**Hand-over: under-floor termite robot**

I visited a termite-control firm. Its technicians crawl under floors and along ducts to find damp or warm patches, open the mud tubes and inject pesticide. They want a tethered, tracked inspection robot to go in instead. It carries a thermal camera, and an arm with a video camera and an injecting probe. They need 20 a year.

**Getting in**
- Drives through openings 350 mm wide and 250 mm high; tracks at most 400 mm long.
- At most 7 kg without the tether, as one person carries it.
- At least 0.15 m/s. The tether drags with up to 50 N at its connection.
- Damp soil, grit and dust.

**Finding and treating**
- At a standstill, the thermal view goes from 5° below level to 25° above.
- The probe works ahead of the tracks, from the floor to 250 mm up. It gives short pushes of 5 N, and the head carries 0.15 kg extra.
- Water-thin liquid at 3 bar, through their 4 x 2.5 mm hose. Pump and tank stay with the operator.

**Power and control**
- They use 11.1 V lithium packs and 12.6 V chargers with a 5.5 x 2.1 mm plug. A charge must last half an hour at 45 W on average. The pack is changed on site with one hand tool.
- The tether brings control, video and a stop loop on a ten-pin plug for a 16 mm panel socket.
- If stop is pressed or the tether is cut, the motors lose power at once, and the thermal camera must not drop to the floor.

**Who builds it**
A small machining and sheet-metal workshop. It cannot make moulds, and its tumbler takes nothing longer than 300 mm.

The designer's answer:

## What the crawl space asks for

The 50 N tether drag is 25 N a track. The arm sees two cases: holding 0.15 kg at full stretch, and a short 5 N push along the probe. The thermal camera must stay up without power, so something other than a powered motor has to balance or lock its weight.

| Choice | Taken | Alternative | Why it loses |
|---|---|---|---|
| Track, 170 mm high | four 20-tooth pulleys a side | two 51-tooth pulleys a side | 2 × 162² against 4 × 64²: over three times the disc area to turn and carry |
| Drive | gearmotor and spur train | the same gearmotor straight on the pulley | 17/30 of the torque: 39 N rated for both tracks, under 50 N |
| Aiming high | the whole tray pitches | fixed tray, longer arm | 30° lifts the arm's base by 170 × sin 30° = 85 mm; a link that much longer takes the lift load from 0.52 to over 0.80 N m, past the servo's rated 0.6 |

A slower gearbox on the pulley would restore the force, but it would hang 17 mm off the floor and carry the belt's pull on its own shaft.

## A tall belt loop

A double-sided T10 belt, 25 mm wide, is drive and tread in one. With 97 teeth and upper pulleys 290 mm apart, the track is 361 mm long. The front run is almost upright, so a step meets belt and not frame.

The lower front pulley is the tensioner. Slid back, it frees enough belt to pass the flanges. At stall a track pulls 2.8 / 0.0318 = 88 N, so 45 N of tension a run just keeps the slack run taut.

The belt runs 31 mm outside the frame's mid-plane and bends the frame. The 4 mm frame plates therefore have both long edges folded into 18 mm flanges.

## Getting the torque to the ground

A 56:1 gearmotor sits inside each frame, 76 mm above the floor. A 17-tooth pinion, a 40-tooth idler and a 30-tooth wheel bring the ratio to 99:1. The gearmotor makes 150 rpm at 12 V, so on the pack the pulley turns at 470°/s, which is 0.261 m/s. The same motor geared to 107 rpm would give 0.186 m/s and stall at 2.8 × 150 / 107 = 3.9 N m, and with 50 N on the tether make only 0.186 × (1 – 0.80 / 3.9) = 0.148 m/s.

Each gearmotor takes 1.4 A at rated torque and 3.4 A at stall, so its driver is limited to 3.4 A and its fuse holds 1.6 A. With all servos stalled too, and a tenth lost in their regulator, the drives take 2 × 3.4 + 15.2 × 6 / (0.9 × 11.1) = 15.9 A. The battery's fuse and the relay's contact are therefore for 20 A.

The acetal idler is the weak gear. At stall it carries 2.8 / 0.0225 = 124 N on 6.8 mm of face: 124 / (6.8 × 1.5 × 0.39) = 31 MPa, about half of acetal's yield. A printed cup closes the axle wheel against soil from below, ahead and behind.

The driven pulley overhangs its bearings. At stall belt and gear together load the outer one with at most (89 × 51 + 132 × 30.5) / 22 = 389 N, which a 10 x 22 x 6 bearing carries easily.

## A tray that rests nose up

The tray hangs between the frames with 17 mm a side, which holds pivots and springs. Each pitch servo turns a trunnion in a bronze bush. The bush carries the weight and, as the servo's horn floats on its spline, the end load too.

I estimate the tray as 0.9 to 1.3 N m nose-heavy at -9° and 0.4 to 0.8 at 30°. The two springs lift with 2 × 26.6 N × 36 mm = 1.9 N m at -9° and 2 × 17.8 N × 7.4 mm = 0.26 N m at 30°. Without power the tray therefore settles in between, at an estimated 10° to 23°. Rubber buffers end the travel at -9°, with the tray still 35 mm off the floor. It may sink that far with 0.15 kg on the outstretched arm: 1.3 + 9.81 × 0.15 × 0.38 = 1.9 N m.

## An arm beside the thermal camera

The arm stands at the front right corner, out of the thermal view. Swing, lift, tilt and roll let the probe meet a wall or the floor and twist in the mud. Swing, lift and tilt are forks: a servo horn drives one cheek, and the other turns on a steel sleeve, so the servo's bearing isn't left to carry the arm alone. The roll servo works the camera block through a push rod.

| Axis | Hold 0.15 kg, N m | Push 5 N, at most, N m | Rated / stall, N m |
|---|---|---|---|
| Track, each | 0.80 (tether drag) | – | 1.1 / 2.8 |
| Pitch, two servos | 1.1 (at 30°) | 2.3 (down, at -9°) | 2.4 / 4.8 |
| Swing, at 30° pitch | 0.33 | 0.4 | 0.5 / 1.0 |
| Lift | 0.52 | 0.93 | 0.6 / 1.2 |
| Tilt | 0.24 | 0.36 | 0.3 / 0.6 |
| Roll | 0.04 | under 0.05 | 0.17 / 0.35 |

Lift, for example: 9.81 × (0.15 × 0.182 + 0.18 × 0.13 + 0.06 × 0.04) = 0.52. Lift and tilt can push only briefly.

## Liquid, leads and the stop loop

The hose ends in an elbow on the camera block. An O-ring round the probe is squeezed by (1.5 – 1.15) / 1.5 = 23%.

Tether and hose connect at a plate on the rear cross bar, so their drag goes into the frames and not through the pitch servos. The bar sees 50 × 126 × 78 / 204 = 2.4 N m. At its screw holes that is 24 MPa.

A loom arches from tray to frames behind, as slack for the pitch. The arm's leads and hose have their slack beside the camera housing. The stop loop holds in a relay that feeds all motors and servos; the cameras stay on.

## Pieces for 20 robots a year

| Pieces | Material | Process |
|---|---|---|
| Side frames | 5052, 4 mm | laser, folded; 340 mm is too long to tumble, so edges are brushed |
| Tray, rear panel, straps, cradles, fork halves | 5052, 2 to 2.5 mm | laser, most of them folded |
| Arm links, lid, pulley flanges, tether plate | 5052 | laser, flat |
| Cross bars, bearing housings, spacers, link ties; posts | 6061; brass | turned, rear bar sawn |
| Pulleys | 6061 | turned, grooves milled, flanges swaged on |
| Axles, idler studs, pinions, sleeves | stainless 303 | turned; pinions hobbed |
| Idler wheels; axle wheels | acetal; 6061 | turned, hobbed |
| Pivot blocks, swing mount, camera block | 6061 | milled |
| Trunnions; bushes | hard-anodised 6061; phosphor bronze | turned |
| Camera housing, gear guards | PA12 | powder printed, as there are no moulds |
| Probe | stainless 304 tube | bent, ground |

Folded sheet asks for reliefs at the bends, and clinch nuts where 2 mm is too thin for a thread. Bought are belts, bearings, gearmotors, six servos, cameras, battery, regulator, springs and fittings.

## Order of building, and service

1. Fit trunnions, rear panel and regulator to the tray, then the finished arm.
2. Build each frame with its motor, first two gears, stub axles and pivot block.
3. Join the frames over the trunnions with two cross bars. Add the pitch servos from outside, then the springs.
4. Fit pulleys, then belts with the tensioners slid back.
5. Fit thermal camera, board, battery, lid and tether plate.

A pitch servo comes off by four nuts from outside. Four lid screws free the battery, which lifts straight out.

## Verdicts

| Target | Verdict |
|---|---|
| 350 x 250 mm opening | met: 300 mm wide, 213 mm high with tray level and arm lowered; 243 mm if the tray rests at 23°. It reaches 250 mm at 27°, so the rest angle must be measured |
| Tracks 400 mm | met: 361 mm |
| 7 kg | met on estimate: 4.9 kg nominal, 5.6 kg when assemblies are added up; to be weighed |
| 0.15 m/s | met by the sum: 0.261 m/s without drag, and 0.261 × (1 – 0.80 / 2.8) = 0.186 m/s with 50 N on the tether; to be tested. At the rated 1.1 N m it is still 0.261 × (1 – 1.1 / 2.8) = 0.158 m/s, which leaves 69 – 50 = 19 N for the tracks' own resistance on soil; that is still to be measured |
| 50 N drag | motors met: 2 × 1.1 / 0.0318 = 69 N. Grip missed on loose soil: even at 5.6 kg, 50 / (5.6 × 9.81) needs a friction of 0.91. Ballast up to 7 kg would still need 50 / (7 × 9.81) = 0.73, so I ask the buyer: can someone feed the tether in at the opening, to lower its drag? What drag is left must be tested against the grip |
| Damp soil and grit | ball bearings are sealed, and the board is to get a protective coating, with its plugs masked, which isn't in the model yet; the tray has open windows and is not splash-proof, so grit and damp still reach the board and its plugs: missed. The windows, the front opening beside the camera housing and the gap under the lid need thin covers that let the moving leads and hose through; to be worked out and tested, also for heat inside. Gearmotors and servos aren't specified as sealed, and the idler gears run open: sealed types and a gear cover are still to be chosen |
| View -5° to +25° | met: -9° to +30° |
| Probe, floor to 250 mm | met: floor with the tray level, 290 mm at 12.5° pitch |
| 0.15 kg; 5 N | met within rated torque; met for short pushes, within stall |
| 3 bar | to be tested |
| Half an hour | met on paper: 11.1 × 3.2 = 35.5 Wh against 22.5 |
| Pack change, one tool | met: one hex key |
| Charger, tether plug, hose | met: a 5.5 x 2.1 mm jack, a ten-pin 16 mm socket and elbows for 4 x 2.5 mm hose |
| No moulds, 300 mm tumbler | met: plastic covers are printed; only the side frames are longer, and they are brushed |
| Stop | to be tested: the relay's cut to all drives, and the tray's rest angle |

Weak spots:
- The arm sinks when power goes, and its probe can strike the floor or a hand. That stays open: the buyer must say if it may, or the lift axis needs a spring.
- Past 22° the tray's heel is lower than the frames, so the tracks must stand still.
- The arm swings far right only with the tray pitched high.
- The gear guards clear the floor by only 8 mm, less where the tracks sink in. If they drag in loose soil, axle wheel and guard must get smaller.
- The hose's loop stands 50 mm ahead of the tracks, where it can snag; it needs a guard or another route.
- Only the clamping of its end screws stops the rear bar from turning under 50 N × 19 mm. Their tightening torque is still to be set and proved, or a pin must lock the bar.

The model below still has the open tray and open gears. It can't be released until tray, gears, motors and servos are protected from soil and damp, the buyer has answered about the tether and the sinking arm, and the tracks can pull it on loose soil.

design.py (build123d, millimetres) builds the pieces and their assembly, and ends with product, the parts list, where each made piece names the folder of its shop programs. Its other words: bodies: what moves as one, the first standing still; joins: how the copies of a body hold; joints: a tree, each at 0 in the pose drawn; stops: copies that meet at the end of a range; loops: pins that close a linkage; couples: gears, screws, belts and cables; springs: their two ends; cables: drawn only; order: each copy with the way it comes from, and how far; show: about six seconds of the product at work; yearly: how many are made in a year; spec: the ratings, loads, sizes and flows of such a product; drives: what moves each axis; tools: tool points with their payload. Part 1 of 4:

FILE: design.py
"""Tracked termite inspection crawler: two belt tracks, a pitching tray and a four-axis camera and probe arm."""
import math
from collections import namedtuple

from build123d import *


SIDES = (-1, 1)  # right, left
X, Y, Z = Vector(1, 0, 0), Vector(0, 1, 0), Vector(0, 0, 1)
ON_BASE = (Align.CENTER, Align.CENTER, Align.MIN)
EDGE = 0.3  # lead-in chamfer
COARSE = {2: 0.4, 2.5: 0.45, 3: 0.5, 4: 0.7, 5: 0.8, 6: 1}
CLEAR = {2: 2.4, 2.5: 2.9, 3: 3.4, 4: 4.5, 5: 5.5}
SINK_D, SUNK = 6.8, 0.04  # ISO 10642 M3: the countersink, and how far the head lies below its rim
SLIP, RUN, PRESS = 0.02, 0.05, 0.03  # on the shaft's diameter
CUT_PLAY = 0.4  # in a laser-cut or printed hole
CLINCH_D = 4.2  # the shank of an M3 self-clinching nut
SPANNER = 5.5  # the hexagon of posts and pins, as on an M3 nut

# Belt: DIN 7721 T10, toothed on both sides
BELT_PITCH = 10
BELT_TEETH = 97
BELT_WIDTH = 25
BELT_BACK = 2
TOOTH_HEIGHT = 2.5
TOOTH_TIP = 3.5
TOOTH_ROOT = 5.3
CORD_DEPTH = 0.9

# Pulleys: T10, 20 teeth
PULLEY_TEETH = 20
PULLEY_OD = 61.8
PULLEY_WIDTH = 29
PULLEY_Y = 120.5
PITCH_R = PULLEY_TEETH * BELT_PITCH / (2 * math.pi)
TOOTH_GAP = 6.6  # the mouth of the DIN 7721 groove, and the angle between its straight flanks
GAP_ANGLE = 50
GAP_ROOT_R = 2.6  # under the belt's teeth the root is the cutter's round
FLANGE_D = 68
FLANGE_T = 1.5
FLANGE_SEAT = 54
FLANGE_PLAY = 0.4
LIP_D = 56
LIP_HEIGHT = 0.5
HOLLOW_D = 50
IDLER_WEB = 1.5
BOSS_D = 23
BOSS_HEIGHT = 11
DRIVE_WEB = 9.5
DRIVE_HUB_D = 32
DRIVE_FLOOR = 2.5

# Sealed ball bearings in pairs, pressed in from each end against a shoulder; the axle's nut clamps the inner rings and their spacer
Bearing = namedtuple("Bearing", "outside width inner_ring shoulder_bore apart")
BEARING_BORE = 10
IDLER_BEARING = Bearing(19, 5, 12.9, 17, 10)  # 6800-2RS
DRIVE_BEARING = Bearing(22, 6, 13.8, 20, 16)  # 6900-2RS
SPACER_D = 12.5
SEAT_PRESS = 0.015  # the seats are bored to N7

# Pulley centres; the lower front one is the tensioner and stands where the belt's length puts it
AXLE_X = 145
AXLE_RISE = 99
AXLE_Z = PITCH_R - CORD_DEPTH + BELT_BACK + TOOTH_HEIGHT
FRONT_RUNS = (BELT_TEETH - PULLEY_TEETH) * BELT_PITCH - 4 * AXLE_X - AXLE_RISE
SET_BACK = (AXLE_RISE**2 - FRONT_RUNS**2) / (2 * FRONT_RUNS)
DRIVE_AXLE = (-AXLE_X, AXLE_Z)
TENSIONER = (AXLE_X - SET_BACK, AXLE_Z)
STUB_AXLES = [TENSIONER, (AXLE_X, AXLE_Z + AXLE_RISE), (-AXLE_X, AXLE_Z + AXLE_RISE)]

# Side frames and cross bars
FRAME_IN = 102
FRAME_T = 4
FRAME_OUT = FRAME_IN + FRAME_T
FRAME_REAR = -169
FRAME_FRONT = 171
FRAME_TOP = 158
FRAME_FOOT = 17
FRAME_EAR = 24
EAR_X = 132
EAR_SHOULDER = 150
NOSE = [(161, FRAME_FOOT, 6), (167, 31, 20)]  # stays 5 inside the tread, so that the belt meets a step first
FRAME_BELLY = 20  # both long edges are folded inward, against the belt's pull
FRAME_WAIST = 128
FRAME_BEND_R = 5
FRAME_FLANGE = 18
BELLY_X = 104
WAIST_X = 116
BEND_RELIEF = 4.5
KEYHOLE_D = 12  # ends each lower relief: a lead is laid in from below with its plug on, and a slit grommet shuts it in
KEYHOLE_Z = 37.5
GROMMET_WALL = 1.5
TENSION_TRAVEL = (-14, 3)  # slid back, the tensioner gives the belt 12 of slack to pass the flanges; it is set to 45 N a run
FRAME_SLOTS = [((-51, 92), 26, 8), ((20, 61), 26, 4)]
SPARE_HOLE = (6, 52)
CLIP_BOLT = (-92, 39)
CLIP_SCREWS = [(-64, 38), (40, 37.5), (62, 38)]
BUFFER_AT = (93, 73)  # a rubber buffer on each frame ends the tray's way down
BUFFER_D = 15
BUFFER_HEIGHT = 15
BUFFER_TONGUE = 22
BAR_D = 12
BAR_THREAD = 12
FRONT_TIES = (-89, 89)
HOSE_TIE_Y = -30
BAR_CLIP_Y = 82  # a clip on the front bar holds the foot of the hose's loop, pointing ahead and up
BAR_CLIP_SLANT = 20
REAR_TIES = (-48, 62)
LOOM_ARCH = [(-167, 38, 164), (-179, -12, 166), (-186, -68, 174)]
LOOM_D = 12
BRANCH = [(-189.5, -79, 171), (-189, -90, 158)]  # the pitch leads leave the loom in a red sleeve
BRANCH_SLEEVE = (9, 10)
BARS = [(158, 25), (-162, 101)]
REAR_BAR = 10  # square
COUPLING_Y = 24
COUPLING_LENGTH = 116
COUPLING_WAIST = 11
COUPLING_REACH = 11

# Tether plate on the rear bar, measured from the bar's axis at COUPLING_Y
TETHER_T = 3
TETHER_WIDTH = 28
TETHER_TONGUE = 16
TETHER_SCREWS = [(-8, 0), (8, 0)]
TETHER_CLIP = 27
SOCKET_D = 16
SOCKET_DROP = 19
INLET_D = 8
INLET_DROP = 44
INLET_STUD = 18

# The tether's lead carries the stop loop. It crosses from tray to frame beside the pitch axis, in the left gap, where nothing can snag it,
# between two clips that grip it, and is tied to the rear bar short of its socket
TETHER_LEAD = 5
TETHER_GRIP = 4.8
TRAY_GRIP = ((-6, 36), 205)  # the screw's place, and the clip's angle
FRAME_GRIP = ((-131, 99), -15)
TETHER_TIE_Y = 70

# Axles
HEX_AF = 14
SPIGOT_D = 8
SPIGOT_LENGTH = 3.5
COLLAR_D = 12
AXLE_THREAD = 6
NUT_END = 10.5
RELIEF_WIDTH = 2
RELIEF_D = 4.6
STUB_HEX = 4.5
JOURNAL_SHORT = 0.3  # so that the washer bears on the inner ring
AXLE_WASHER = 1.6
SLOT_WASHER = 3
HOUSING_D = 26
HOUSING_PROUD = 3
HOUSING_FLANGE_D = 39
HOUSING_FLANGE_T = 4
HOUSING_PCD = 33
SHAFT_SEAT_D = 10
SHAFT_FLANGE_D = 16
SHAFT_FLANGE_T = 1.9
GEAR_RECESS = (17, 2)
GEAR_BORE = 13
GEAR_PCD = 26

# Spur train: pinion, black idler wheel, axle wheel; 56 x 30 / 17 = 99 to 1
MODULE = 1.5
PRESSURE_ANGLE = 20
BACKLASH = 0.12
PINION_TEETH = 17
IDLER_TEETH = 40
WHEEL_TEETH = 30
IDLER_ANGLE = 53
PINION_ANGLE = 182
IDLER_Y = 106.2
IDLER_HUB = 1
IDLER_HUB_D = 18
IDLER_WIDTH = 13
IDLER_BORE = 12
IDLER_POCKET = (48, 9)  # in its back
STUD_HEAD = 4
PINION_Y = 120  # its teeth lie next to the gearbox and its hub outboard
PINION_HUB = 6
PINION_HUB_D = 16
PINION_WIDTH = 13
PINION_PILOT = 5  # broached to the shaft's D
WHEEL_PAD = 1.5
WHEEL_PAD_D = 36
WHEEL_WIDTH = 10.5

# Guard: a cup round the axle wheel, closed by the pulley's flange and open only upward, to the idler; behind the pulley
GUARD_BORE = 50
GUARD_WALL = 2
GUARD_FLOOR = 3
GUARD_HEIGHT = 13.3
GUARD_MOUTH = 16  # from the axle
GUARD_ANGLE = 75  # where the mouth looks
GUARD_PCD = 37
GUARD_SCREW_ANGLE = 115
GUARD_RELIEF = (4.5, 1)  # over the tips of the housing's screws

# Gearmotor, 37 mm, six M3 on a 31 mm circle
GEARBOX_D = 37
GEARBOX_LENGTH = 24
MOTOR_D = 33
MOTOR_LENGTH = 55
MOTOR_PCD = 31
MOTOR_BOSS_D = 12
MOTOR_SHAFT_D = 6
MOTOR_SHAFT_LENGTH = 17.5
MOTOR_FLAT = 2.5

# Hobby servos: the output axis is the origin, the case runs along +x from the end at -nose
Servo = namedtuple("Servo", "length width nose height lug_z lug_t lug_reach hole_step hole_rows hole_d spline_d spline_top")
BIG = Servo(66, 31, 17, 49, 39, 4, 10, 6, (-9, 9), 4.5, 8, 54)
STANDARD = Servo(40, 20, 10, 36.5, 26.5, 2.5, 7, 4, (-5, 5), 3.6, 6, 41.7)
MINI = Servo(29, 13, 7, 27, 19, 2, 5.5, 3, (0,), 2.3, 4.8, 30.8)
SERVO_BOSS = 1
SERVO_GAP = 0.3
CASE_SCREW_INSET = 2.7
CASE_SCREW_SINK = 1.6

# Pitch axis
PIVOT = (-17, 88)
PITCH_NOW = 12.5
PITCH_RANGE = (-9, 30)  # past 22 the tray's heel is lower than the frames, so the tracks stand still there
BLOCK_WIDTH = 34
BLOCK_T = 9
BLOCK_STEP = 2.5
BLOCK_END = 4
BLOCK_WINDOW = (-12, 12, -47, -19, 5.5)
BUSH_BORE = 25
BUSH_OD = 28
BUSH_LENGTH = 6.5
BUSH_FLANGE_D = 32
BUSH_FLANGE_T = 1.5
BUSH_PRESS = 0.06
BUSH_PLAY = 0.1
TRUNNION_LENGTH = 14
TRUNNION_COLLAR = 6.1  # leaves 0.4 of end play a side
TRUNNION_COLLAR_D = 28
TRUNNION_WEB = 5  # the horn floats 1 each way on its spline, so the bushes take all end load
PILOT_D = 7
PILOT_LENGTH = 1.8
DISC_D = 20  # the pitch servo's round horn
DISC_T = 4
DISC_HUB = 4
DISC_PCD = 14

# Counter-springs, one in each gap between tray and frame. Tray and arm are 0.9 to 1.3 N m nose-heavy at -9 degrees and 0.4 to 0.8 at 30;
# the pair lifts with 1.9 and 0.25 there, so a tray without power comes to rest 10 to 23 degrees nose up
SPRING_WIRE = 1
SPRING_D = 8
SPRING_FREE = 60  # inside the loops; 87 to 104 in use
TRAY_PIN = (36, -19)  # from the pitch axis
FRAME_PIN = (106, 108)
PIN_D = 5
PIN_HEX = 4
PIN_STUD = 4
PIN_LENGTH = 11
PIN_GROOVE = (3, 1.5)  # diameter and width, half way across the gap

# Tray and lid, measured from the pitch axis
SHEET = 2
BEND_R = 2
FOLD = SHEET + BEND_R
TRAY_REAR = -106
TRAY_FRONT = 154
TRAY_SIDE = 85
TRAY_BOTTOM = -30
TRAY_RIM = 63
FLOOR = TRAY_BOTTOM + SHEET
OPENING_R = 49
OPENING_Z = 38
OPENING_END = 12
ARM_GAP_TOP = 33
ARM_LUG_X = 166
ARM_LUG_Z = 12
REAR_RETURN = 60
PANEL_SIDE = 71.5
PANEL_SCREW_Y = 66
PANEL_SCREW_Z = (-12, 48)
PANEL_FACE = TRAY_REAR + 2 * SHEET
JACK_AT = (8, 54)  # in the left wall, over the pitch axis: at any pitch the charger's plug lies between the frame and the belt's upper run
JACK_D = 8
REAR_WINDOW = (-92, -18, -16, 46)  # for air and for reaching plugs and springs
FRONT_WINDOWS = {-1: (22, 120, -12, 14), 1: (22, 130, -12, 46)}
PANEL_WINDOW = (-20, 20, -6, 42)  # behind the battery, between its straps
LID_X = 24
LID_LENGTH = 262
LID_WIDTH = 171
LID_T = 2.5
LID_CORNER = 4
POST_LENGTH = 33
POST_STUD = 7
POST_THREAD = 9
POST_SPAN = 248
POST_Y = 77
TAB_NECK = 14
TAB_REACH = 13
TAB_END = 5
LID_Z = TRAY_RIM + FOLD + POST_LENGTH
POSTS = [(LID_X + end * POST_SPAN / 2, side * POST_Y) for end in SIDES for side in SIDES]
SWITCH_D = 12
WALL_CLIP_AT = (16, 55)  # the screw near the right wall's rim holds the swing servo's lead
GRIP_AT = (-66, 54.5)  # holds the rear loom to the left wall
GRIP_BORE = 11  # its nut draws it shut on four leads that pack into 11.5
GRIP_REACH = 11

# Equipment in the tray
BATTERY_SIZE = (16, 62, 124)  # stands at the rear panel, 33 proud of the rim, and lifts out once the lid is off, at any pitch
BATTERY_X = PANEL_FACE + BATTERY_SIZE[0] / 2
PAD_SIZE = (20, 40, 5)  # foam under the lid, squeezed to 4
STRAP_WIDTH = 12
STRAP_FOOT = 16
STRAP_PLAY = 0.5
STRAP_Z = (-14, 48)
STRAP_SIDE = BATTERY_SIZE[1] / 2 + STRAP_PLAY
STRAP_SCREW_Y = STRAP_SIDE + 13
BOARD_SIZE = (112, 140, 1.6)
BOARD_X = -26
BOARD_INSET = 5
BOARD_HOLES = [(i * (BOARD_SIZE[0] / 2 - BOARD_INSET), j * (BOARD_SIZE[1] / 2 - BOARD_INSET)) for i in SIDES for j in SIDES]
BOARD_Z = FLOOR + POST_LENGTH
PLUGS = {"battery": (-43, -38), "charge": (-43, -54), "tether": (-44, -6), "left motor": (-48, 20), "right motor": (-48, 42), "regulator in": (-16, 62),
         "regulator out": (0, 62), "right pitch": (17, 60), "left pitch": (36, 60), "switch": (44, 16), "thermal camera": (44, 0),
         "swing": (2, -56), "lift": (14, -56), "tilt": (26, -56), "roll": (38, -56), "video": (50, -38), "lamp": (50, -24)}
REGULATOR_SIZE = (33, 46, 24)
REGULATOR_X = -6
REGULATOR_SCREW_Y = 28
CORE_SIZE = 44
CORE_LENGTH = 36
CORE_LENS_D = 32
CORE_LENS_LENGTH = 22
CORE_SCREW_SPAN = 32
CORE_X = 81
CORE_Z = 42
CRADLE_FOOT = 30
CRADLE_SCREWS = [(-22, -14), (-22, 14)]
CRADLE_WINDOW = (-13, 13, 12, 44)

# Black housing of the thermal camera
HOOD_REAR = 36
HOOD_FRONT = 144
HOOD_SIDE = 55
HOOD_TOP = 98
HOOD_WALL = 1.3
HOOD_CORNER = 8
HOOD_RIBS = (27, 34, 41)
HOOD_LEAD_D = 14  # passes the camera's plug
HOOD_BOSS_D = 9
HOOD_BOSS_HEIGHT = 12
HOOD_BOSS_INSET = 5.5
HOOD_SCREWS = [(x, side * (HOOD_SIDE - HOOD_BOSS_INSET)) for x in (HOOD_REAR + 16, HOOD_FRONT - 16) for side in SIDES]
# Two clips lead the hose along its left wall and round its back
HOOD_CLIPS = [Plane((128, HOOD_SIDE, 80), x_dir=X, z_dir=Y), Plane((HOOD_REAR, 0, 64), x_dir=Y, z_dir=-X)]
CLIP_BOSS = (7, 9)
PILOT_HOLE = 2.3  # for 2.9 tapping screws
WINDOW_D = 42
WINDOW_T = 1.5
WINDOW_APERTURE = 36

# Arm: swing (A1), lift (A2), tilt (A3) and roll (A4), as they stand and as far as they go
SWING_AT = (170, -72.5)
SWING_NOW = 9
SWING_RANGE = (-45, 80)
LIFT_AT = (31.5, -2, -1.5)
LIFT_NOW = 46.5
LIFT_RANGE = (-46, 74)
HEAD_NOW = 5
TILT_RANGE = (-110, 40)
ROLL_NOW = 25
HORN_D = 26
HORN_T = 2.5
HORN_PCD = 18
HORN_HUB_D = 9.5
HORN_HUB = 3.2
HORN_SEAT = 41
SLEEVE_D = 6
SLEEVE_LENGTH = 3.6
SLEEVE_FLANGE_D = 12
SLEEVE_FLANGE_T = 1.5
SHIM = 0.5  # chosen at assembly for 0.1 of end play
FORK_T = 2.5
FORK_WIDTH = 28
FORK_TOP = 40.5
FORK_BOTTOM = -23.5
FORK_SCREW_Y = (-10, -2)
FORK_SCREW_X = (1, 21)
MOUNT_WIDTH = 21
MOUNT_REAR = -44
MOUNT_BEAM = (25, 32)
MOUNT_PAD = 9
MOUNT_LEAD_WAY = (10, 21, 14.5)  # through the front leg, for the servo's lead and its boot: from, to, depth
MOUNT_SCREWS = [(-39, 9), (-39, 22), (-11, 28.5)]
SWING_SERVO_Z = FORK_BOTTOM + FORK_T + HORN_SEAT + HORN_T
MOUNT_FOOT = SWING_SERVO_Z - STANDARD.lug_z
MOUNT_TOP = FORK_TOP - FORK_T - SHIM
CRADLE_WEB = 12.5
CRADLE_BASE = -0.5
CRADLE_EAR = 9
LEAD_NOTCH = 4.5  # wide and deep, in the head cradle's rear finger: the tilt servo goes in with its lead on
FORK_WEB = LIFT_AT[0] + CRADLE_WEB + SHEET
LINK_LENGTH = 82
LINK_WIDTH = 28
LINK_T = 3
LINK_GAP = 41
LINK_SLOT = (19, 65)
LINK_SLOT_WIDTH = 13
TIES = [(46, -10.2), (55, -10.2)]
TIE_D = 6
ARM_TIE_X = 38  # holds the leads to the left link's lower rail
HOSE_TIE_X = 30  # holds the hose to its upper rail
LINK_CLIP = ((70, 0), -15)  # on the left link: from here the hose bows round the tilt axis to the head
SERVO_SHIFT = HORN_SEAT - LINK_T - LINK_GAP / 2

# Head, measured from the tilt axis along the camera
SERVO_SLANT = 30
MINI_AT = (5, 19.5)
MINI_Z = STANDARD.lug_z - SHEET - MINI.lug_z - MINI.lug_t
LEVER_LENGTH = 14
LEVER_NOW = 195
LEVER_Z = 30
LEVER_T = 2
CAMERA_AT = (-38, 4, 46)
CAMERA_BLOCK = 38
CAMERA_BLOCK_T = 18
RIM = 2.5
RIM_DEPTH = 1.5
ROLL_NECK = (7, 21)
ROLL_TAB = CAMERA_AT[0] - 2 * SHIM
CAMERA_D = 16
CAMERA_DEPTH = 9
CAMERA_LENGTH = 28
CAMERA_LEAD_WAY = (-5, -14, -6.5)  # open to the front and the left, so the camera goes in with its lead on: from x, and between two y
LAMP_SIZE = (20, 6)
LAMP_Y = 12.5  # above the lens, where it shines over the roll servo
LAMP_LEAD_X = 4
LAMP_LEAD_D = 5.8  # passes the lamp's plug
LAMP_GROMMET = (1.5, 6, 10)  # bore, outside, length
LAMP_DEPTH = 7
CRANK = 12
CRANK_ANGLE = 166  # the rod meets the crank at 45 degrees or more over the whole roll
BALL_D = 4.8
BALL_RISE = 3
BALL_NECK = 3.2
CRANK_RISE = 6.5
EYE_D = 6.8
EYE_T = 2
ROD_D = 2.2
PROBE_D = 3
PROBE_WALL = 0.5
PROBE_AT = 13.5
PROBE_SHANK = 57.5
PROBE_TIP = 39
PROBE_BEND = 16
PROBE_BEND_R = 12
PROBE_BEVEL = 30
PIN_HOLE = (1.5, 16, 12)  # in the block's right side: diameter, height, and distance from the back

# The probe's gland, measured from the block's back: the elbow's stud holds a follower on the port's floor, which shuts the O-ring in its seat
PORT_D, PORT_PITCH = 8, 1  # M8 x 1
PORT_STUD = 4.5
PORT_THREAD = 6
PORT_DEPTH = 7.5
PROBE_SEAL = 1.5  # O-ring 3 x 1.5, squeezed by 23%, in a room that it fills to 70%
SEAT_D = 5.3
SEAT_LENGTH = 2.2
FOLLOWER_LENGTH = 2.8  # 0.2 short of the stud, so that the elbow's washer seals first
FOLLOWER_BORE = 2.2
PROBE_TAIL = 5.5  # its chamfered end stops in the follower
PROBE_BORE = PROBE_D + 0.1
ELBOW_RISE = 7.5
ELBOW_REACH = 16
ELBOW_TURN = 45

Drilled = namedtuple("Drilled", "at along d depth kind", defaults=["plain"])  # kind: plain, clinch, reamed, sunk, tapped, blind


def polar(radius, angle, centre=(0, 0)):
    return centre[0] + radius * math.cos(math.radians(angle)), centre[1] + radius * math.sin(math.radians(angle))


def ring_of(count, diameter, start=0, centre=(0, 0)):
    return [polar(diameter / 2, start + 360 * k / count, centre) for k in range(count)]


def turned_by(point, angle):
    return polar(math.hypot(*point), math.degrees(math.atan2(point[1], point[0])) + angle)


def outline(corners):
    """A face through corners (x, y), or (x, y, radius) where they are rounded."""
    points, spans = [Vector(c[0], c[1]) for c in corners], []
    for k, corner in enumerate(corners):
        here = points[k]
        if len(corner) == 2:
            spans.append((here, here))
            continue
        back, on = (points[k - 1] - here).normalized(), (points[(k + 1) % len(points)] - here).normalized()
        half = math.acos(back.dot(on)) / 2
        reach, rise = corner[2] / math.tan(half), corner[2] / math.sin(half) - corner[2]
        spans.append((here + back * reach, here + (back + on).normalized() * rise, here + on * reach))
    edges = []
    for span, after in zip(spans, spans[1:] + spans[:1]):
        if len(span) == 3:
            edges.append(Edge.make_three_point_arc(*span))
        if (after[0] - span[-1]).length > 1e-6:
            edges.append(Edge.make_line(span[-1], after[0]))
    return Face(Wire(edges))


def box_outline(x0, x1, y0, y1, radius=0):
    return [(x, y, radius) if radius else (x, y) for x, y in ((x0, y0), (x1, y0), (x1, y1), (x0, y1))]


def mirrored(corners):
    """The other half of an outline that is symmetric about its y axis."""
    return [(-x, *rest) for x, *rest in reversed(corners)]


def plate(corners, plane, thickness, mode=Mode.ADD):
    extrude(plane * outline(corners), amount=thickness, dir=plane.z_dir, mode=mode)


def at_y(y):
    """The sketch plane (x, z) at y; it extrudes toward -y."""
    return Plane.XZ.offset(-y)


def fold(centre, along, first, second, thickness=SHEET, radius=BEND_R):
    """A right-angle bend about the line from centre along a vector, between two radial directions."""
    with BuildSketch(Plane(centre, x_dir=first, z_dir=first.cross(second))) as section:
        Circle(radius + thickness)
        Circle(radius, mode=Mode.SUBTRACT)
        Rectangle(2 * (radius + thickness), 2 * (radius + thickness), align=Align.MIN, mode=Mode.INTERSECT)
    extrude(section.sketch, amount=along.length, dir=along.normalized())


def turned(profile, mode=Mode.ADD):
    """Revolves corners (diameter, z) about z."""
    revolve(Plane.XZ * outline([(d / 2, z) for d, z in profile]), Axis.Z, mode=mode)


def rod(diameter, z0, z1, at=(0, 0), mode=Mode.ADD):
    with Locations((*at, z0)):
        Cylinder(diameter / 2, z1 - z0, align=ON_BASE, mode=mode)


def hexagon(across_flats, z0, z1, mode=Mode.ADD):
    plate(ring_of(6, across_flats / math.cos(math.pi / 6)), Plane.XY.offset(z0), z1 - z0, mode)


def core_depth(hole):
    """A blind thread is drilled three pitches deeper than it is tapped."""
    return hole.depth + 3 * COARSE[hole.d]


def drill(holes):
    for hole in holes:
        with Locations(Plane(hole.at, z_dir=hole.along)):
            Cylinder(hole.d / 2, hole.depth, align=ON_BASE, mode=Mode.SUBTRACT)
            if hole.kind == "blind":
                Cylinder((hole.d - COARSE[hole.d]) / 2, core_depth(hole), align=ON_BASE, mode=Mode.SUBTRACT)
            if hole.kind == "sunk":
                Cone(SINK_D / 2, 0, SINK_D / 2, align=ON_BASE, mode=Mode.SUBTRACT)


def lead_in(diameter, z):
    """Chamfers the mouth of a bore that opens upward at z."""
    turned([(0, z - EDGE), (diameter, z - EDGE), (diameter + 2 * EDGE, z), (0, z)], Mode.SUBTRACT)


def down(points, top, d, depth, kind="plain"):
    return [Drilled((x, y, top), -Z, d, depth, kind) for x, y in points]


Teeth = namedtuple("Teeth", "module count outside backlash")


def spur(count):
    return Teeth(MODULE, count, MODULE * (count + 2), BACKLASH)


def toothed(teeth):
    """The face of a hobbed wheel, with a tooth on +x."""
    pitch, angle = teeth.module * teeth.count / 2, math.radians(PRESSURE_ANGLE)
    base, tip, root = pitch * math.cos(angle), teeth.outside / 2, pitch - 1.25 * teeth.module
    thick = teeth.module * math.pi / 2 - teeth.backlash

    def half(radius):
        roll = math.acos(min(base / radius, 1))
        return math.degrees(thick / (2 * pitch) + math.tan(angle) - angle - math.tan(roll) + roll)

    foot, step, edges = max(base, root), 360 / teeth.count, []
    for middle in (k * step for k in range(teeth.count)):
        for way in SIDES:
            edges.append(Edge.make_three_point_arc(*(polar(r, middle + way * half(r)) for r in (foot, (foot + tip) / 2, tip))))
            if foot > root:
                edges.append(Edge.make_line(*(polar(r, middle + way * half(foot)) for r in (root, foot))))
        edges.append(Edge.make_three_point_arc(*(polar(tip, middle + k * half(tip)) for k in (-1, 0, 1))))
        edges.append(Edge.make_three_point_arc(*(polar(root, middle + a) for a in (half(foot), step / 2, step - half(foot)))))
    return Face(Wire.combine(edges)[0])


def cut_teeth(teeth, z0, z1):
    gaps = Face(Wire.make_circle(teeth.outside)) - toothed(teeth)
    extrude(Plane.XY.offset(z0) * gaps, amount=z1 - z0, dir=Z, mode=Mode.SUBTRACT)


def seat(diameter, shoulder, end):
    """A diameter from a shoulder to its chamfered end."""
    return [(diameter, shoulder), (diameter, end - math.copysign(EDGE, end - shoulder)), (diameter - 2 * EDGE, end)]


def tube_profile(bore, outside, z0, z1, edge=EDGE):
    return [(bore + 2 * edge, z0), (outside - 2 * edge, z0), (outside, z0 + edge), (outside, z1 - edge),
            (outside - 2 * edge, z1), (bore + 2 * edge, z1), (bore, z1 - edge), (bore, z0 + edge)]


# ---------------------------------------------------------------- tracks

IDLER_AXLE = polar(MODULE * (IDLER_TEETH + WHEEL_TEETH) / 2, IDLER_ANGLE, DRIVE_AXLE)
MOTOR_AXLE = polar(MODULE * (IDLER_TEETH + PINION_TEETH) / 2, PINION_ANGLE, IDLER_AXLE)
MOTOR_SCREWS = [polar(MOTOR_PCD / 2, angle, MOTOR_AXLE) for angle in (60, 120, 240, 300)]
HOUSING_SCREWS = ring_of(3, HOUSING_PCD, 0, DRIVE_AXLE)
GUARD_SCREWS = [polar(GUARD_PCD / 2, GUARD_ANGLE + side * GUARD_SCREW_ANGLE, DRIVE_AXLE) for side in SIDES]


def lug_holes(servo):
    return [(x, y) for x in (-servo.nose - servo.hole_step, servo.length - servo.nose + servo.hole_step) for y in servo.hole_rows]


def case_screws(servo):
    return [(x, side * (servo.width / 2 - CASE_SCREW_INSET)) for x in (CASE_SCREW_INSET - servo.nose, servo.length - servo.nose - CASE_SCREW_INSET)
            for side in SIDES]


PITCH_BOLTS = [(y, -x) for x, y in lug_holes(BIG)]
BLOCK_SCREWS = [(0, PITCH_BOLTS[0][1]), (0, PITCH_BOLTS[-1][1])]  # under the servo's lugs
KEYHOLES = [(end * (BELLY_X + BEND_RELIEF / 2), KEYHOLE_Z) for end in SIDES]
FRAME_FOLD = FRAME_T + FRAME_BEND_R
FRAME_HOLES = [
    *down([*STUB_AXLES[1:], IDLER_AXLE], FRAME_T, SPIGOT_D, FRAME_T, "reamed"),
    *down([DRIVE_AXLE], FRAME_T, HOUSING_D, FRAME_T, "reamed"),
    *down([MOTOR_AXLE], FRAME_T, MOTOR_BOSS_D, FRAME_T, "reamed"),
    *down([*MOTOR_SCREWS, *((PIVOT[0] + x, PIVOT[1] + z) for x, z in BLOCK_SCREWS)], FRAME_T, CLEAR[3], FRAME_T, "sunk"),
    *down([*HOUSING_SCREWS, *GUARD_SCREWS, *CLIP_SCREWS, FRAME_GRIP[0], FRAME_PIN], FRAME_T, 3, FRAME_T, "tapped"),
    *down([(PIVOT[0] + x, PIVOT[1] + z) for x, z in PITCH_BOLTS], FRAME_T, CLEAR[4], FRAME_T),
    *down([*BARS, CLIP_BOLT], FRAME_T, CLEAR[5], FRAME_T),
    *down([SPARE_HOLE], FRAME_T, 3, FRAME_T),
]


def make_side_frame():
    """The right one: x runs ahead, y up and z outward from its inner face."""
    low, high, foot, ear = FRAME_BELLY + FRAME_FOLD, FRAME_WAIST - FRAME_FOLD, BELLY_X + BEND_RELIEF, WAIST_X + BEND_RELIEF
    lower = [(BELLY_X, low), (BELLY_X, KEYHOLE_Z), (foot, KEYHOLE_Z), (foot, FRAME_FOOT, 5)]
    upper = [(EAR_X, FRAME_TOP, 20), (ear, EAR_SHOULDER, 8), (ear, high - BEND_RELIEF, 2), (WAIST_X, high - BEND_RELIEF, 2), (WAIST_X, high)]
    root, edge, tip = -FRAME_BEND_R, FRAME_T - FRAME_FLANGE, BUFFER_AT[1] - BUFFER_D / 2 - FRAME_IN
    with BuildPart() as frame:
        plate([(FRAME_REAR, FRAME_FOOT, 18), *mirrored(lower), *lower, *NOSE, (FRAME_FRONT, FRAME_TOP, FRAME_EAR), *upper, *mirrored(upper),
               (FRAME_REAR, FRAME_TOP, FRAME_EAR)], Plane.XY, FRAME_T)
        with BuildSketch():
            with Locations((TENSIONER[0] + sum(TENSION_TRAVEL) / 2, TENSIONER[1])):
                SlotCenterToCenter(TENSION_TRAVEL[1] - TENSION_TRAVEL[0], SPIGOT_D + CUT_PLAY)
            for centre, *size in FRAME_SLOTS:
                with Locations(centre):
                    SlotOverall(*size)
            with Locations(KEYHOLES):
                Circle(KEYHOLE_D / 2)
            with Locations((PIVOT[0], PIVOT[1] + BIG.nose - BIG.length / 2)):
                RectangleRounded(BIG.width + 2 * SERVO_GAP, BIG.length + 2 * SERVO_GAP, 2)
        extrude(amount=FRAME_T, mode=Mode.SUBTRACT)
        fold((-WAIST_X, high, root), X * 2 * WAIST_X, Z, Y, FRAME_T, FRAME_BEND_R)
        plate([(-WAIST_X, root), (-WAIST_X, edge, 3), (WAIST_X, edge, 3), (WAIST_X, root)], at_y(FRAME_WAIST), FRAME_T)
        fold((-BELLY_X, low, root), X * 2 * BELLY_X, Z, -Y, FRAME_T, FRAME_BEND_R)
        plate([(-BELLY_X, root), (-BELLY_X, edge, 3), (BELLY_X - BUFFER_TONGUE, edge, 3), (BELLY_X - BUFFER_TONGUE, tip, 6), (BELLY_X, tip, 6), (BELLY_X, root)],
              at_y(FRAME_BELLY + FRAME_T), FRAME_T)
        drill([*FRAME_HOLES, Drilled((BUFFER_AT[0], FRAME_BELLY, BUFFER_AT[1] - FRAME_IN), Y, CLEAR[4], FRAME_T)])
    return frame.part


def make_left_side_frame():
    return mirror(make_side_frame(), Plane.XY)


def bar_profile(diameter, length, edge):
    return [(0, 0), (diameter - 2 * edge, 0), (diameter, edge), (diameter, length - edge), (diameter - 2 * edge, length), (0, length)]


def end_threads(length, d, depth):
    return [Drilled((0, 0, 0), Z, d, depth, "blind"), Drilled((0, 0, length), -Z, d, depth, "blind")]


BAR_PROFILE, BAR_HOLES = bar_profile(BAR_D, 2 * FRAME_IN, 0.5), end_threads(2 * FRAME_IN, 5, BAR_THREAD)
BAR_CLIP_WAY = Vector(polar(1, 90 - BAR_CLIP_SLANT))
BAR_CLIP_HOLE = Drilled(tuple(Z * (FRAME_IN + BAR_CLIP_Y) - BAR_CLIP_WAY * BAR_D / 2), BAR_CLIP_WAY, 3, 5.5, "blind")
REAR_BAR_HOLES = [*BAR_HOLES, *(Drilled((-REAR_BAR / 2, 0, FRAME_IN + COUPLING_Y + x), X, 4, REAR_BAR, "tapped") for x, _ in TETHER_SCREWS)]
TETHER_HOLES = [*down(TETHER_SCREWS, TETHER_T, CLEAR[4], TETHER_T), *down([(0, TETHER_CLIP)], TETHER_T, 3, TETHER_T, "tapped")]


def make_front_bar():
    with BuildPart() as bar:
        turned(BAR_PROFILE)
        drill([*BAR_HOLES, BAR_CLIP_HOLE])
    return bar.part


def make_rear_bar():  # the tether's pull cord is tied round it
    with BuildPart() as bar:
        Box(REAR_BAR, REAR_BAR, 2 * FRAME_IN, align=ON_BASE)
        drill(REAR_BAR_HOLES)
    return bar.part


def make_tether_plate():
    half, tongue = TETHER_WIDTH / 2, TETHER_TONGUE / 2
    side = [(tongue, -INLET_DROP - tongue, 6), (tongue, tongue - INLET_DROP, 3), (half, -SOCKET_DROP - tongue, 6), (half, 7, 3),
            (tongue, 7 + half - tongue, 3), (tongue, TETHER_CLIP + 5, 4)]
    with BuildPart() as tether:
        plate([*side, *mirrored(side)], Plane.XY, TETHER_T)
        rod(SOCKET_D + CUT_PLAY, 0, TETHER_T, (0, -SOCKET_DROP), Mode.SUBTRACT)
        rod(INLET_D + CUT_PLAY, 0, TETHER_T, (0, -INLET_DROP), Mode.SUBTRACT)
        drill(TETHER_HOLES)
    return tether.part


def belt_runs():
    """The pitch line, anticlockwise from the driven pulley: (start, centre, angle at the start, wrap, straight run after it)."""
    centres, runs, start = [DRIVE_AXLE, *STUB_AXLES], [], 0
    heading = lambda a, b: math.degrees(math.atan2(b[1] - a[1], b[0] - a[0]))
    for before, centre, after in zip(centres[-1:] + centres, centres, centres[1:] + centres[:1]):
        wrap = (heading(centre, after) - heading(before, centre)) % 360
        runs.append((start, centre, heading(before, centre) - 90, wrap, math.dist(centre, after)))
        start += math.radians(wrap) * PITCH_R + math.dist(centre, after)
    return runs


BELT_RUNS = belt_runs()
PULLEY_PHASES = [angle + math.degrees((BELT_PITCH / 2 - start) / PITCH_R) for start, _, angle, _, _ in BELT_RUNS]


def on_belt(along, out, aside=0):
    """The point that lies so far along the pitch line, outside it, and aside on its tangent."""
    along %= BELT_TEETH * BELT_PITCH
    start, centre, angle, wrap, _ = [run for run in BELT_RUNS if run[0] <= along][-1]
    wrapped = min(along - start, math.radians(wrap) * PITCH_R)
    angle += math.degrees(wrapped / PITCH_R)
    return Vector(polar(along - start - wrapped + aside, angle + 90, polar(PITCH_R + out, angle, centre)))


def belt_side(land, tip):
    edges = []
    for middle in range(0, BELT_TEETH * BELT_PITCH, BELT_PITCH):
        tooth = [on_belt(middle - TOOTH_ROOT / 2, land), on_belt(middle, tip, -TOOTH_TIP / 2), on_belt(middle, tip, TOOTH_TIP / 2),
                 on_belt(middle + TOOTH_ROOT / 2, land)]
        edges += [Edge.make_line(a, b) for a, b in zip(tooth, tooth[1:])]
        a, b, c = tooth[-1], on_belt(middle + BELT_PITCH / 2, land), on_belt(middle + BELT_PITCH - TOOTH_ROOT / 2, land)
        edges.append(Edge.make_three_point_arc(a, b, c) if (b - (a + c) / 2).length > 0.01 else Edge.make_line(a, c))
    return Wire(edges)


def make_belt():
    inside, outside = -CORD_DEPTH, BELT_BACK - CORD_DEPTH
    with BuildPart() as belt:
        extrude(Face(belt_side(outside, outside + TOOTH_HEIGHT), [belt_side(inside, inside - TOOTH_HEIGHT)]), amount=BELT_WIDTH, dir=Z)
    return belt.part


GAP_START = 180 / PULLEY_TEETH
GAP_APEX = math.sqrt(PULLEY_OD**2 - TOOTH_GAP**2) / 2 - TOOTH_GAP / 2 / math.tan(math.radians(GAP_ANGLE / 2))
GAP_OUTLINE = [polar(BELT_PITCH, GAP_ANGLE / 2, (GAP_APEX, 0)), (GAP_APEX, 0, GAP_ROOT_R), polar(BELT_PITCH, -GAP_ANGLE / 2, (GAP_APEX, 0))]
LIP_BLANK = LIP_HEIGHT * (LIP_D**2 - HOLLOW_D**2) / (FLANGE_SEAT**2 - HOLLOW_D**2)


def pulley_rim(swaged):
    """The toothed rim from its inner lip round the outside to its outer lip; the lips are swaged over the flanges."""
    end = ([(HOLLOW_D, 0), (HOLLOW_D, -LIP_HEIGHT), (LIP_D, -LIP_HEIGHT), (LIP_D, 0), (FLANGE_SEAT, 0)] if swaged
           else [(HOLLOW_D, 0), (HOLLOW_D, -LIP_BLANK), (FLANGE_SEAT, -LIP_BLANK)])
    end += [(FLANGE_SEAT, FLANGE_T), (PULLEY_OD, FLANGE_T)]
    return end + [(d, PULLEY_WIDTH - z) for d, z in reversed(end[1:])]


def cut_grooves():
    with BuildSketch(Plane.XY.offset(FLANGE_T)) as grooves:
        with PolarLocations(0, PULLEY_TEETH, GAP_START):
            add(outline(GAP_OUTLINE))
    extrude(grooves.sketch, amount=PULLEY_WIDTH - 2 * FLANGE_T, dir=Z, mode=Mode.SUBTRACT)


def pair_length(bearing):
    return 2 * bearing.width + bearing.apart


def bearing_seats(bearing, top):
    """From the mouth at top, down over the shoulder to the other mouth."""
    bore = bearing.outside - SEAT_PRESS
    half = [(bore + 2 * EDGE, 0), (bore, EDGE), (bore, bearing.width), (bearing.shoulder_bore, bearing.width)]
    return [(d, top - z) for d, z in half] + [(d, top - pair_length(bearing) + z) for d, z in reversed(half)]


BOSS_FOOT = BOSS_HEIGHT - pair_length(IDLER_BEARING)
BOSS_BACK = [*reversed(seat(BOSS_D, -LIP_BLANK, BOSS_FOOT)), (HOLLOW_D, -LIP_BLANK)]


def make_idler_pulley(swaged=True):
    with BuildPart() as pulley:
        turned([*pulley_rim(swaged)[1:], (HOLLOW_D, IDLER_WEB), (BOSS_D, IDLER_WEB), (BOSS_D, BOSS_HEIGHT), *bearing_seats(IDLER_BEARING, BOSS_HEIGHT), *BOSS_BACK])
        cut_grooves()
    return pulley.part


GEAR_SCREWS = ring_of(3, GEAR_PCD)
DRIVE_PULLEY_HOLES = [Drilled((x, y, 0), Z, 3, 6.3, "blind") for x, y in GEAR_SCREWS]


def make_drive_pulley(swaged=True):
    with BuildPart() as pulley:
        turned([*pulley_rim(swaged), (HOLLOW_D, DRIVE_FLOOR), (DRIVE_HUB_D, DRIVE_FLOOR), (DRIVE_HUB_D, DRIVE_WEB), (SHAFT_SEAT_D, DRIVE_WEB), (SHAFT_SEAT_D, EDGE),
                (SHAFT_SEAT_D + 2 * EDGE, 0)])
        cut_grooves()
        drill(DRIVE_PULLEY_HOLES)
    return pulley.part


def make_pulley_flange():
    with BuildPart() as flange:
        with BuildSketch():
            Circle(FLANGE_D / 2)
            Circle((FLANGE_SEAT + FLANGE_PLAY) / 2, mode=Mode.SUBTRACT)
        extrude(amount=FLANGE_T)
    return flange.part


def nut_end(shoulder, way, length=NUT_END):
    """An M6 end with its relief, from a shoulder to the tip."""
    return [(d, shoulder + way * z)
            for d, z in ((RELIEF_D, 0), (RELIEF_D, RELIEF_WIDTH), (AXLE_THREAD, RELIEF_WIDTH), (AXLE_THREAD, length - 0.7), (RELIEF_D, length), (0, length))]


HEX_CORNERS = HEX_AF / math.cos(math.pi / 6)
FRAME_END = [*seat(SPIGOT_D - RUN, 0, -SPIGOT_LENGTH), *nut_end(-SPIGOT_LENGTH, -1, NUT_END + 1)]


def journal(bearing, shoulder):
    """Through a pair of bearings, and on to the tip of the thread."""
    end = shoulder + pair_length(bearing) - JOURNAL_SHORT
    return [*seat(BEARING_BORE, shoulder, end), *nut_end(end, 1)]


STUB_SHOULDER = PULLEY_Y + BOSS_FOOT - FRAME_OUT
STUB_END = [(COLLAR_D, STUB_HEX), (COLLAR_D, STUB_SHOULDER), *journal(IDLER_BEARING, STUB_SHOULDER)]
STUD_JOURNAL = IDLER_Y + IDLER_WIDTH + 0.2 - FRAME_OUT


def make_stub_axle():
    with BuildPart() as stub:
        turned([*reversed(FRAME_END), (COLLAR_D, 0), *STUB_END])
        hexagon(HEX_AF, 0, STUB_HEX)
    return stub.part


STUD_END = [*seat(IDLER_BORE - 0.1, STUD_JOURNAL, 0), *FRAME_END]


def make_idler_stud():
    with BuildPart() as stud:
        turned([(0, STUD_JOURNAL), *STUD_END])
        hexagon(HEX_AF, STUD_JOURNAL, STUD_JOURNAL + STUD_HEAD)
    return stud.part


SHAFT_SHOULDER = PULLEY_Y - FRAME_OUT - HOUSING_PROUD
SHAFT_PROFILE = [(0, -DRIVE_WEB), *reversed(seat(SHAFT_SEAT_D + PRESS, 0, -DRIVE_WEB)), (SHAFT_FLANGE_D, 0), (SHAFT_FLANGE_D, SHAFT_FLANGE_T),
                 *seat(GEAR_BORE - SLIP, SHAFT_FLANGE_T, SHAFT_SHOULDER), *journal(DRIVE_BEARING, SHAFT_SHOULDER)]


def make_drive_shaft():
    """The press fit only centres it: the axle wheel traps its flange, and the wheel's screws drive the pulley."""
    with BuildPart() as shaft:
        turned(SHAFT_PROFILE)
    return shaft.part


HOUSING_LENGTH, HOUSING_SPIGOT = pair_length(DRIVE_BEARING), HOUSING_PROUD + FRAME_T
HOUSING_BACK = HOUSING_SPIGOT + HOUSING_FLANGE_T
HOUSING_OUTSIDE = [*reversed(seat(HOUSING_D - SLIP, HOUSING_SPIGOT, 0)), (HOUSING_FLANGE_D, HOUSING_SPIGOT), (HOUSING_FLANGE_D, HOUSING_BACK),
                   *seat(HOUSING_D, HOUSING_BACK, HOUSING_LENGTH)]
HOUSING_HOLES = down(ring_of(3, HOUSING_PCD), HOUSING_BACK, CLEAR[3], HOUSING_FLANGE_T)


def make_bearing_housing():
    with BuildPart() as housing:
        turned([*HOUSING_OUTSIDE, *bearing_seats(DRIVE_BEARING, HOUSING_LENGTH)])
        drill(HOUSING_HOLES)
    return housing.part


def spacer_profile(bearing):
    return tube_profile(BEARING_BORE + 0.1, SPACER_D, 0, bearing.apart, 0.2)


def make_inner_spacer():
    with BuildPart() as spacer:
        turned(spacer_profile(DRIVE_BEARING))
    return spacer.part


def make_stub_spacer():
    with BuildPart() as spacer:
        turned(spacer_profile(IDLER_BEARING))
    return spacer.part


def gear_blank(teeth, bore, hub_d, hub, width, mouth=None):
    mouth = mouth or bore + 2 * EDGE
    edge = (mouth - bore) / 2
    return [(mouth, 0), (hub_d, 0), (hub_d, hub), (teeth.outside, hub), (teeth.outside, width), (mouth, width), (bore, width - edge), (bore, edge)]


PINION, IDLER, WHEEL = spur(PINION_TEETH), spur(IDLER_TEETH), spur(WHEEL_TEETH)
PINION_BLANK = gear_blank(PINION, PINION_PILOT, PINION_HUB_D, PINION_HUB, PINION_WIDTH, MOTOR_SHAFT_D + 2 * EDGE)
PINION_FLAT = MOTOR_FLAT + SLIP
PINION_HOLES = [Drilled((PINION_HUB_D / 2, 0, PINION_HUB / 2), -X, 3, PINION_HUB_D / 2 - 2, "tapped")]
WHEEL_HOLES = down(GEAR_SCREWS, WHEEL_WIDTH, CLEAR[3], WHEEL_WIDTH, "sunk")


def make_pinion():
    """The flat of its bore carries the torque; the set screw only keeps it on."""
    with BuildPart() as pinion:
        turned(PINION_BLANK)
        with BuildSketch():
            Circle(MOTOR_SHAFT_D / 2)
            split(bisect_by=Plane.YZ.offset(PINION_FLAT), keep=Keep.BOTTOM)
        extrude(amount=PINION_WIDTH, mode=Mode.SUBTRACT)
        cut_teeth(PINION, PINION_HUB, PINION_WIDTH)
        drill(PINION_HOLES)
    return pinion.part


def make_idler_wheel():
    with BuildPart() as wheel:
        turned(gear_blank(IDLER, IDLER_BORE, IDLER_HUB_D, IDLER_HUB, IDLER_WIDTH))
        turned([(IDLER_HUB_D, 0), (IDLER_POCKET[0], 0), IDLER_POCKET, (IDLER_HUB_D, IDLER_POCKET[1])], Mode.SUBTRACT)
        cut_teeth(IDLER, IDLER_HUB, IDLER_WIDTH)
    return wheel.part

def make_axle_wheel():
    with BuildPart() as wheel:
        turned(gear_blank(WHEEL, GEAR_BORE, WHEEL_PAD_D, WHEEL_PAD, WHEEL_WIDTH))
        rod(GEAR_RECESS[0], 0, GEAR_RECESS[1], mode=Mode.SUBTRACT)
        cut_teeth(WHEEL, WHEEL_PAD, WHEEL_WIDTH)
        drill(WHEEL_HOLES)
    return wheel.part


def make_gear_guard():
    """It is centred on the bearing housing's nose, with its mouth toward +x; one shape serves both sides."""
    outside, pilot = GUARD_BORE + 2 * GUARD_WALL, HOUSING_D + CUT_PLAY
    with BuildPart() as guard:
        turned([(pilot + 2 * EDGE, 0), (outside, 0), (outside, GUARD_HEIGHT), (GUARD_BORE + 2 * EDGE, GUARD_HEIGHT), (GUARD_BORE, GUARD_HEIGHT - EDGE),
                (GUARD_BORE, GUARD_FLOOR), (pilot, GUARD_FLOOR), (pilot, EDGE)])
        split(bisect_by=Plane.YZ.offset(GUARD_MOUTH), keep=Keep.BOTTOM)
        for side in SIDES:
            drill(down([polar(GUARD_PCD / 2, side * GUARD_SCREW_ANGLE)], GUARD_FLOOR, CLEAR[3], GUARD_FLOOR, "sunk"))
            drill([Drilled((x, y, 0), Z, *GUARD_RELIEF) for x, y in ring_of(3, HOUSING_PCD, side * GUARD_ANGLE)])
    return guard.part


def meshing_phase(phase, count, direction, mate_count):
    """Where a tooth of the mate stands, which lies in that direction from a wheel with a tooth at phase."""
    return (direction + 180 + (direction - phase) * count / mate_count + 180 / mate_count) % (360 / mate_count)


IDLER_PHASE = meshing_phase(PULLEY_PHASES[0], WHEEL_TEETH, IDLER_ANGLE, IDLER_TEETH)
PINION_PHASE = meshing_phase(IDLER_PHASE, IDLER_TEETH, PINION_ANGLE, PINION_TEETH) + 8 * 360 / PINION_TEETH  # set screw to the rear

# ---------------------------------------------------------------- pitch axis

BLOCK_CHANNEL = (BIG.nose - BIG.length - 0.5, BIG.nose + 0.5)
BLOCK_OUTLINE = box_outline(-BLOCK_WIDTH / 2, BLOCK_WIDTH / 2, PITCH_BOLTS[-1][1] - BLOCK_END, PITCH_BOLTS[0][1] + BLOCK_END, 4)
# The servo's bolts are locked in the block as studs, so a servo comes off from outside by its four nuts
BLOCK_HOLES = [down(PITCH_BOLTS, BLOCK_T, 4, BLOCK_T, "tapped"), down(BLOCK_SCREWS, BLOCK_T, 3, BLOCK_T, "tapped")]


def make_pivot_block():
    with BuildPart() as block:
        plate(BLOCK_OUTLINE, Plane.XY, BLOCK_T)
        plate(box_outline(-BLOCK_WIDTH, BLOCK_WIDTH, *BLOCK_CHANNEL), Plane.XY, BLOCK_STEP, Mode.SUBTRACT)
        rod(BUSH_OD, 0, BLOCK_T, mode=Mode.SUBTRACT)
        lead_in(BUSH_OD, BLOCK_T)
        plate(box_outline(*BLOCK_WINDOW), Plane.XY, BLOCK_T, Mode.SUBTRACT)
        for holes in BLOCK_HOLES:
            drill(holes)
    return block.part


BUSH_PROFILE = [(BUSH_BORE + 2 * EDGE, -BUSH_FLANGE_T), (BUSH_FLANGE_D, -BUSH_FLANGE_T), (BUSH_FLANGE_D, 0), *seat(BUSH_OD + BUSH_PRESS, 0, BUSH_LENGTH),
                (BUSH_BORE, BUSH_LENGTH), (BUSH_BORE, EDGE - BUSH_FLANGE_T)]


def make_pivot_bush():
    with BuildPart() as bush:
        turned(BUSH_PROFILE)
    return bush.part


TRUNNION_OUTSIDE = [*reversed(seat(PILOT_D - RUN, 0, -PILOT_LENGTH)), (TRUNNION_COLLAR_D, 0), (TRUNNION_COLLAR_D, TRUNNION_COLLAR),
                    *seat(BUSH_BORE - BUSH_PLAY, TRUNNION_COLLAR, TRUNNION_LENGTH)]
TRUNNION_POCKET = [(DISC_D + 2 * EDGE, TRUNNION_LENGTH), (DISC_D, TRUNNION_LENGTH - EDGE), (DISC_D, TRUNNION_WEB)]
DISC_SCREWS = ring_of(4, DISC_PCD, 45)
TRUNNION_HOLES = [Drilled((x, y, 0), Z, CLEAR[3], TRUNNION_WEB) for x, y in DISC_SCREWS]


def make_trunnion():
    with BuildPart() as trunnion:
        turned([(0, -PILOT_LENGTH), *TRUNNION_OUTSIDE, *TRUNNION_POCKET, (0, TRUNNION_WEB)])
        drill(TRUNNION_HOLES)
    return trunnion.part


def stud_end(length):
    """An M3 stud under z = 0, from its tip to the root of its relief."""
    return [(0, -length), (2.3, -length), (3, 0.35 - length), (3, -1.2), (2.3, -1.2), (2.3, 0)]


SPANNER_CORNERS = SPANNER / math.cos(math.pi / 6)
SPRING_Y = (TRAY_SIDE + FRAME_IN) / 2
GROOVE_Z = [SPRING_Y - TRAY_SIDE + side * PIN_GROOVE[1] / 2 for side in SIDES]
PIN_HEAD = [*seat(PIN_D, PIN_HEX, PIN_LENGTH), (0, PIN_LENGTH)]


def make_spring_pin():
    with BuildPart() as pin:
        turned([*stud_end(PIN_STUD), (PIN_D, 0), *PIN_HEAD])
        hexagon(SPANNER, 0, PIN_HEX)
        turned(box_outline(PIN_GROOVE[0], 2 * PIN_D, *GROOVE_Z), Mode.SUBTRACT)
    return pin.part


# ---------------------------------------------------------------- tray

BOARD_POSTS = [(BOARD_X + x, y) for x, y in BOARD_HOLES]
STRAP_SCREWS = [(side * STRAP_SCREW_Y, z) for z in STRAP_Z for side in SIDES]
REGULATOR_SCREWS = [(REGULATOR_X, side * REGULATOR_SCREW_Y) for side in SIDES]
CORE_FOOT_SCREWS = [(CORE_X + x, y) for x, y in CRADLE_SCREWS]
FLOOR_SCREWS = [*REGULATOR_SCREWS, *CORE_FOOT_SCREWS]
PANEL_SCREWS = [(side * PANEL_SCREW_Y, z) for side in SIDES for z in PANEL_SCREW_Z]
TRAY_HOLES = [
    *down([*BOARD_POSTS, *HOOD_SCREWS], FLOOR, CLEAR[3], SHEET),
    *down(FLOOR_SCREWS, FLOOR, CLINCH_D, SHEET, "clinch"),
    *down(POSTS, TRAY_RIM + FOLD, CLINCH_D, SHEET, "clinch"),
    *(Drilled((TRAY_PIN[0], side * TRAY_SIDE, TRAY_PIN[1]), -side * Y, CLINCH_D, SHEET, "clinch") for side in SIDES),
    *(Drilled((0, side * TRAY_SIDE, 0), -side * Y, PILOT_D, SHEET, "reamed") for side in SIDES),
    *(Drilled((x, side * TRAY_SIDE, z), -side * Y, CLEAR[3], SHEET) for side in SIDES for x, z in DISC_SCREWS),
    *(Drilled((SWING_AT[0] + x, -TRAY_SIDE, z), Y, CLEAR[3], SHEET) for x, z in MOUNT_SCREWS),
    *(Drilled((TRAY_REAR, y, z), X, CLEAR[3], SHEET) for y, z in PANEL_SCREWS),
    Drilled((GRIP_AT[0], TRAY_SIDE, GRIP_AT[1]), -Y, 3, SHEET, "clinch"),
    Drilled((JACK_AT[0], TRAY_SIDE, JACK_AT[1]), -Y, JACK_D + CUT_PLAY, SHEET),
    *(Drilled((x, side * TRAY_SIDE, z), -side * Y, CLEAR[3], SHEET) for side, (x, z) in zip(SIDES, (WALL_CLIP_AT, TRAY_GRIP[0]))),
]


def make_tray():
    rear, front, inside, low = TRAY_REAR + FOLD, TRAY_FRONT - FOLD, TRAY_SIDE - FOLD, TRAY_BOTTOM + FOLD
    foot = low + 1
    with BuildPart() as tray:
        plate(box_outline(rear, front, -inside, inside), Plane.XY.offset(TRAY_BOTTOM), SHEET)
        plate(box_outline(TRAY_REAR + 0.5, rear, -REAR_RETURN, REAR_RETURN), Plane.XY.offset(TRAY_BOTTOM), SHEET)  # the rear panel's sill
        for side in SIDES:
            wall = at_y(side * TRAY_SIDE + SHEET * (side < 0))
            fold((rear, side * inside, low), X * (front - rear), side * Y, -Z)
            plate(box_outline(rear, front, low, TRAY_RIM), wall, SHEET)
            for window in (REAR_WINDOW, FRONT_WINDOWS[side]):
                plate(box_outline(*window, 8), wall, SHEET, Mode.SUBTRACT)
            fold((rear, side * inside, foot), Z * (TRAY_RIM - foot), side * Y, -X)
            plate([(side * inside, foot), (side * REAR_RETURN, foot, 3), (side * REAR_RETURN, TRAY_RIM, 3), (side * inside, TRAY_RIM)],
                  Plane.YZ.offset(TRAY_REAR), SHEET)
            for end, root in ((-1, rear), (1, front)):  # tabs for the posts
                neck, tip, reach = root - end * TAB_NECK, LID_X + end * (POST_SPAN / 2 + TAB_END), side * (TRAY_SIDE - TAB_REACH)
                fold((root, side * inside, TRAY_RIM), X * (neck - root), side * Y, Z)
                plate([(root, side * inside), (neck, side * inside), (neck, reach, 3), (tip, reach, 3), (tip, side * (inside - 1))],
                      Plane.XY.offset(TRAY_RIM + BEND_R), SHEET)
        face = Plane.YZ.offset(TRAY_FRONT - SHEET)
        fold((front, inside, foot), Z * (TRAY_RIM - foot), Y, X)
        plate([(inside, foot), (OPENING_END, foot, 3), (OPENING_END, OPENING_Z - OPENING_R, 3), (OPENING_R, OPENING_Z - OPENING_R, 33),
               (OPENING_R, TRAY_RIM, 2), (inside, TRAY_RIM)], face, SHEET)
        fold((front, -inside, ARM_GAP_TOP + SHEET), Z * (TRAY_RIM - ARM_GAP_TOP - SHEET), -Y, X)
        plate([(-inside, ARM_GAP_TOP + SHEET), (-OPENING_R, ARM_GAP_TOP + SHEET, 2), (-OPENING_R, TRAY_RIM, 2), (-inside, TRAY_RIM)], face, SHEET)
        plate([(front, ARM_LUG_Z), (ARM_LUG_X, ARM_LUG_Z, 3), (ARM_LUG_X, ARM_GAP_TOP, 3), (front, ARM_GAP_TOP)], at_y(SHEET - TRAY_SIDE), SHEET)
        drill(TRAY_HOLES)
    return tray.part


PANEL_HOLES = [*down(PANEL_SCREWS, SHEET, CLINCH_D, SHEET, "clinch"), *down(STRAP_SCREWS, SHEET, CLEAR[3], SHEET)]


def make_rear_panel():
    with BuildPart() as panel:
        plate(box_outline(-PANEL_SIDE, PANEL_SIDE, FLOOR + CUT_PLAY, TRAY_RIM, 2), Plane.XY, SHEET)
        plate(box_outline(*PANEL_WINDOW, 8), Plane.XY, SHEET, Mode.SUBTRACT)
        drill(PANEL_HOLES)
    return panel.part


def make_lid():
    with BuildPart() as lid:
        with BuildSketch():
            RectangleRounded(LID_LENGTH, LID_WIDTH, LID_CORNER)
            with GridLocations(POST_SPAN / 2, 2 * POST_Y, 3, 2):
                Circle(CLEAR[3] / 2, mode=Mode.SUBTRACT)
            Circle((SWITCH_D + CUT_PLAY) / 2, mode=Mode.SUBTRACT)
        extrude(amount=LID_T)
    return lid.part
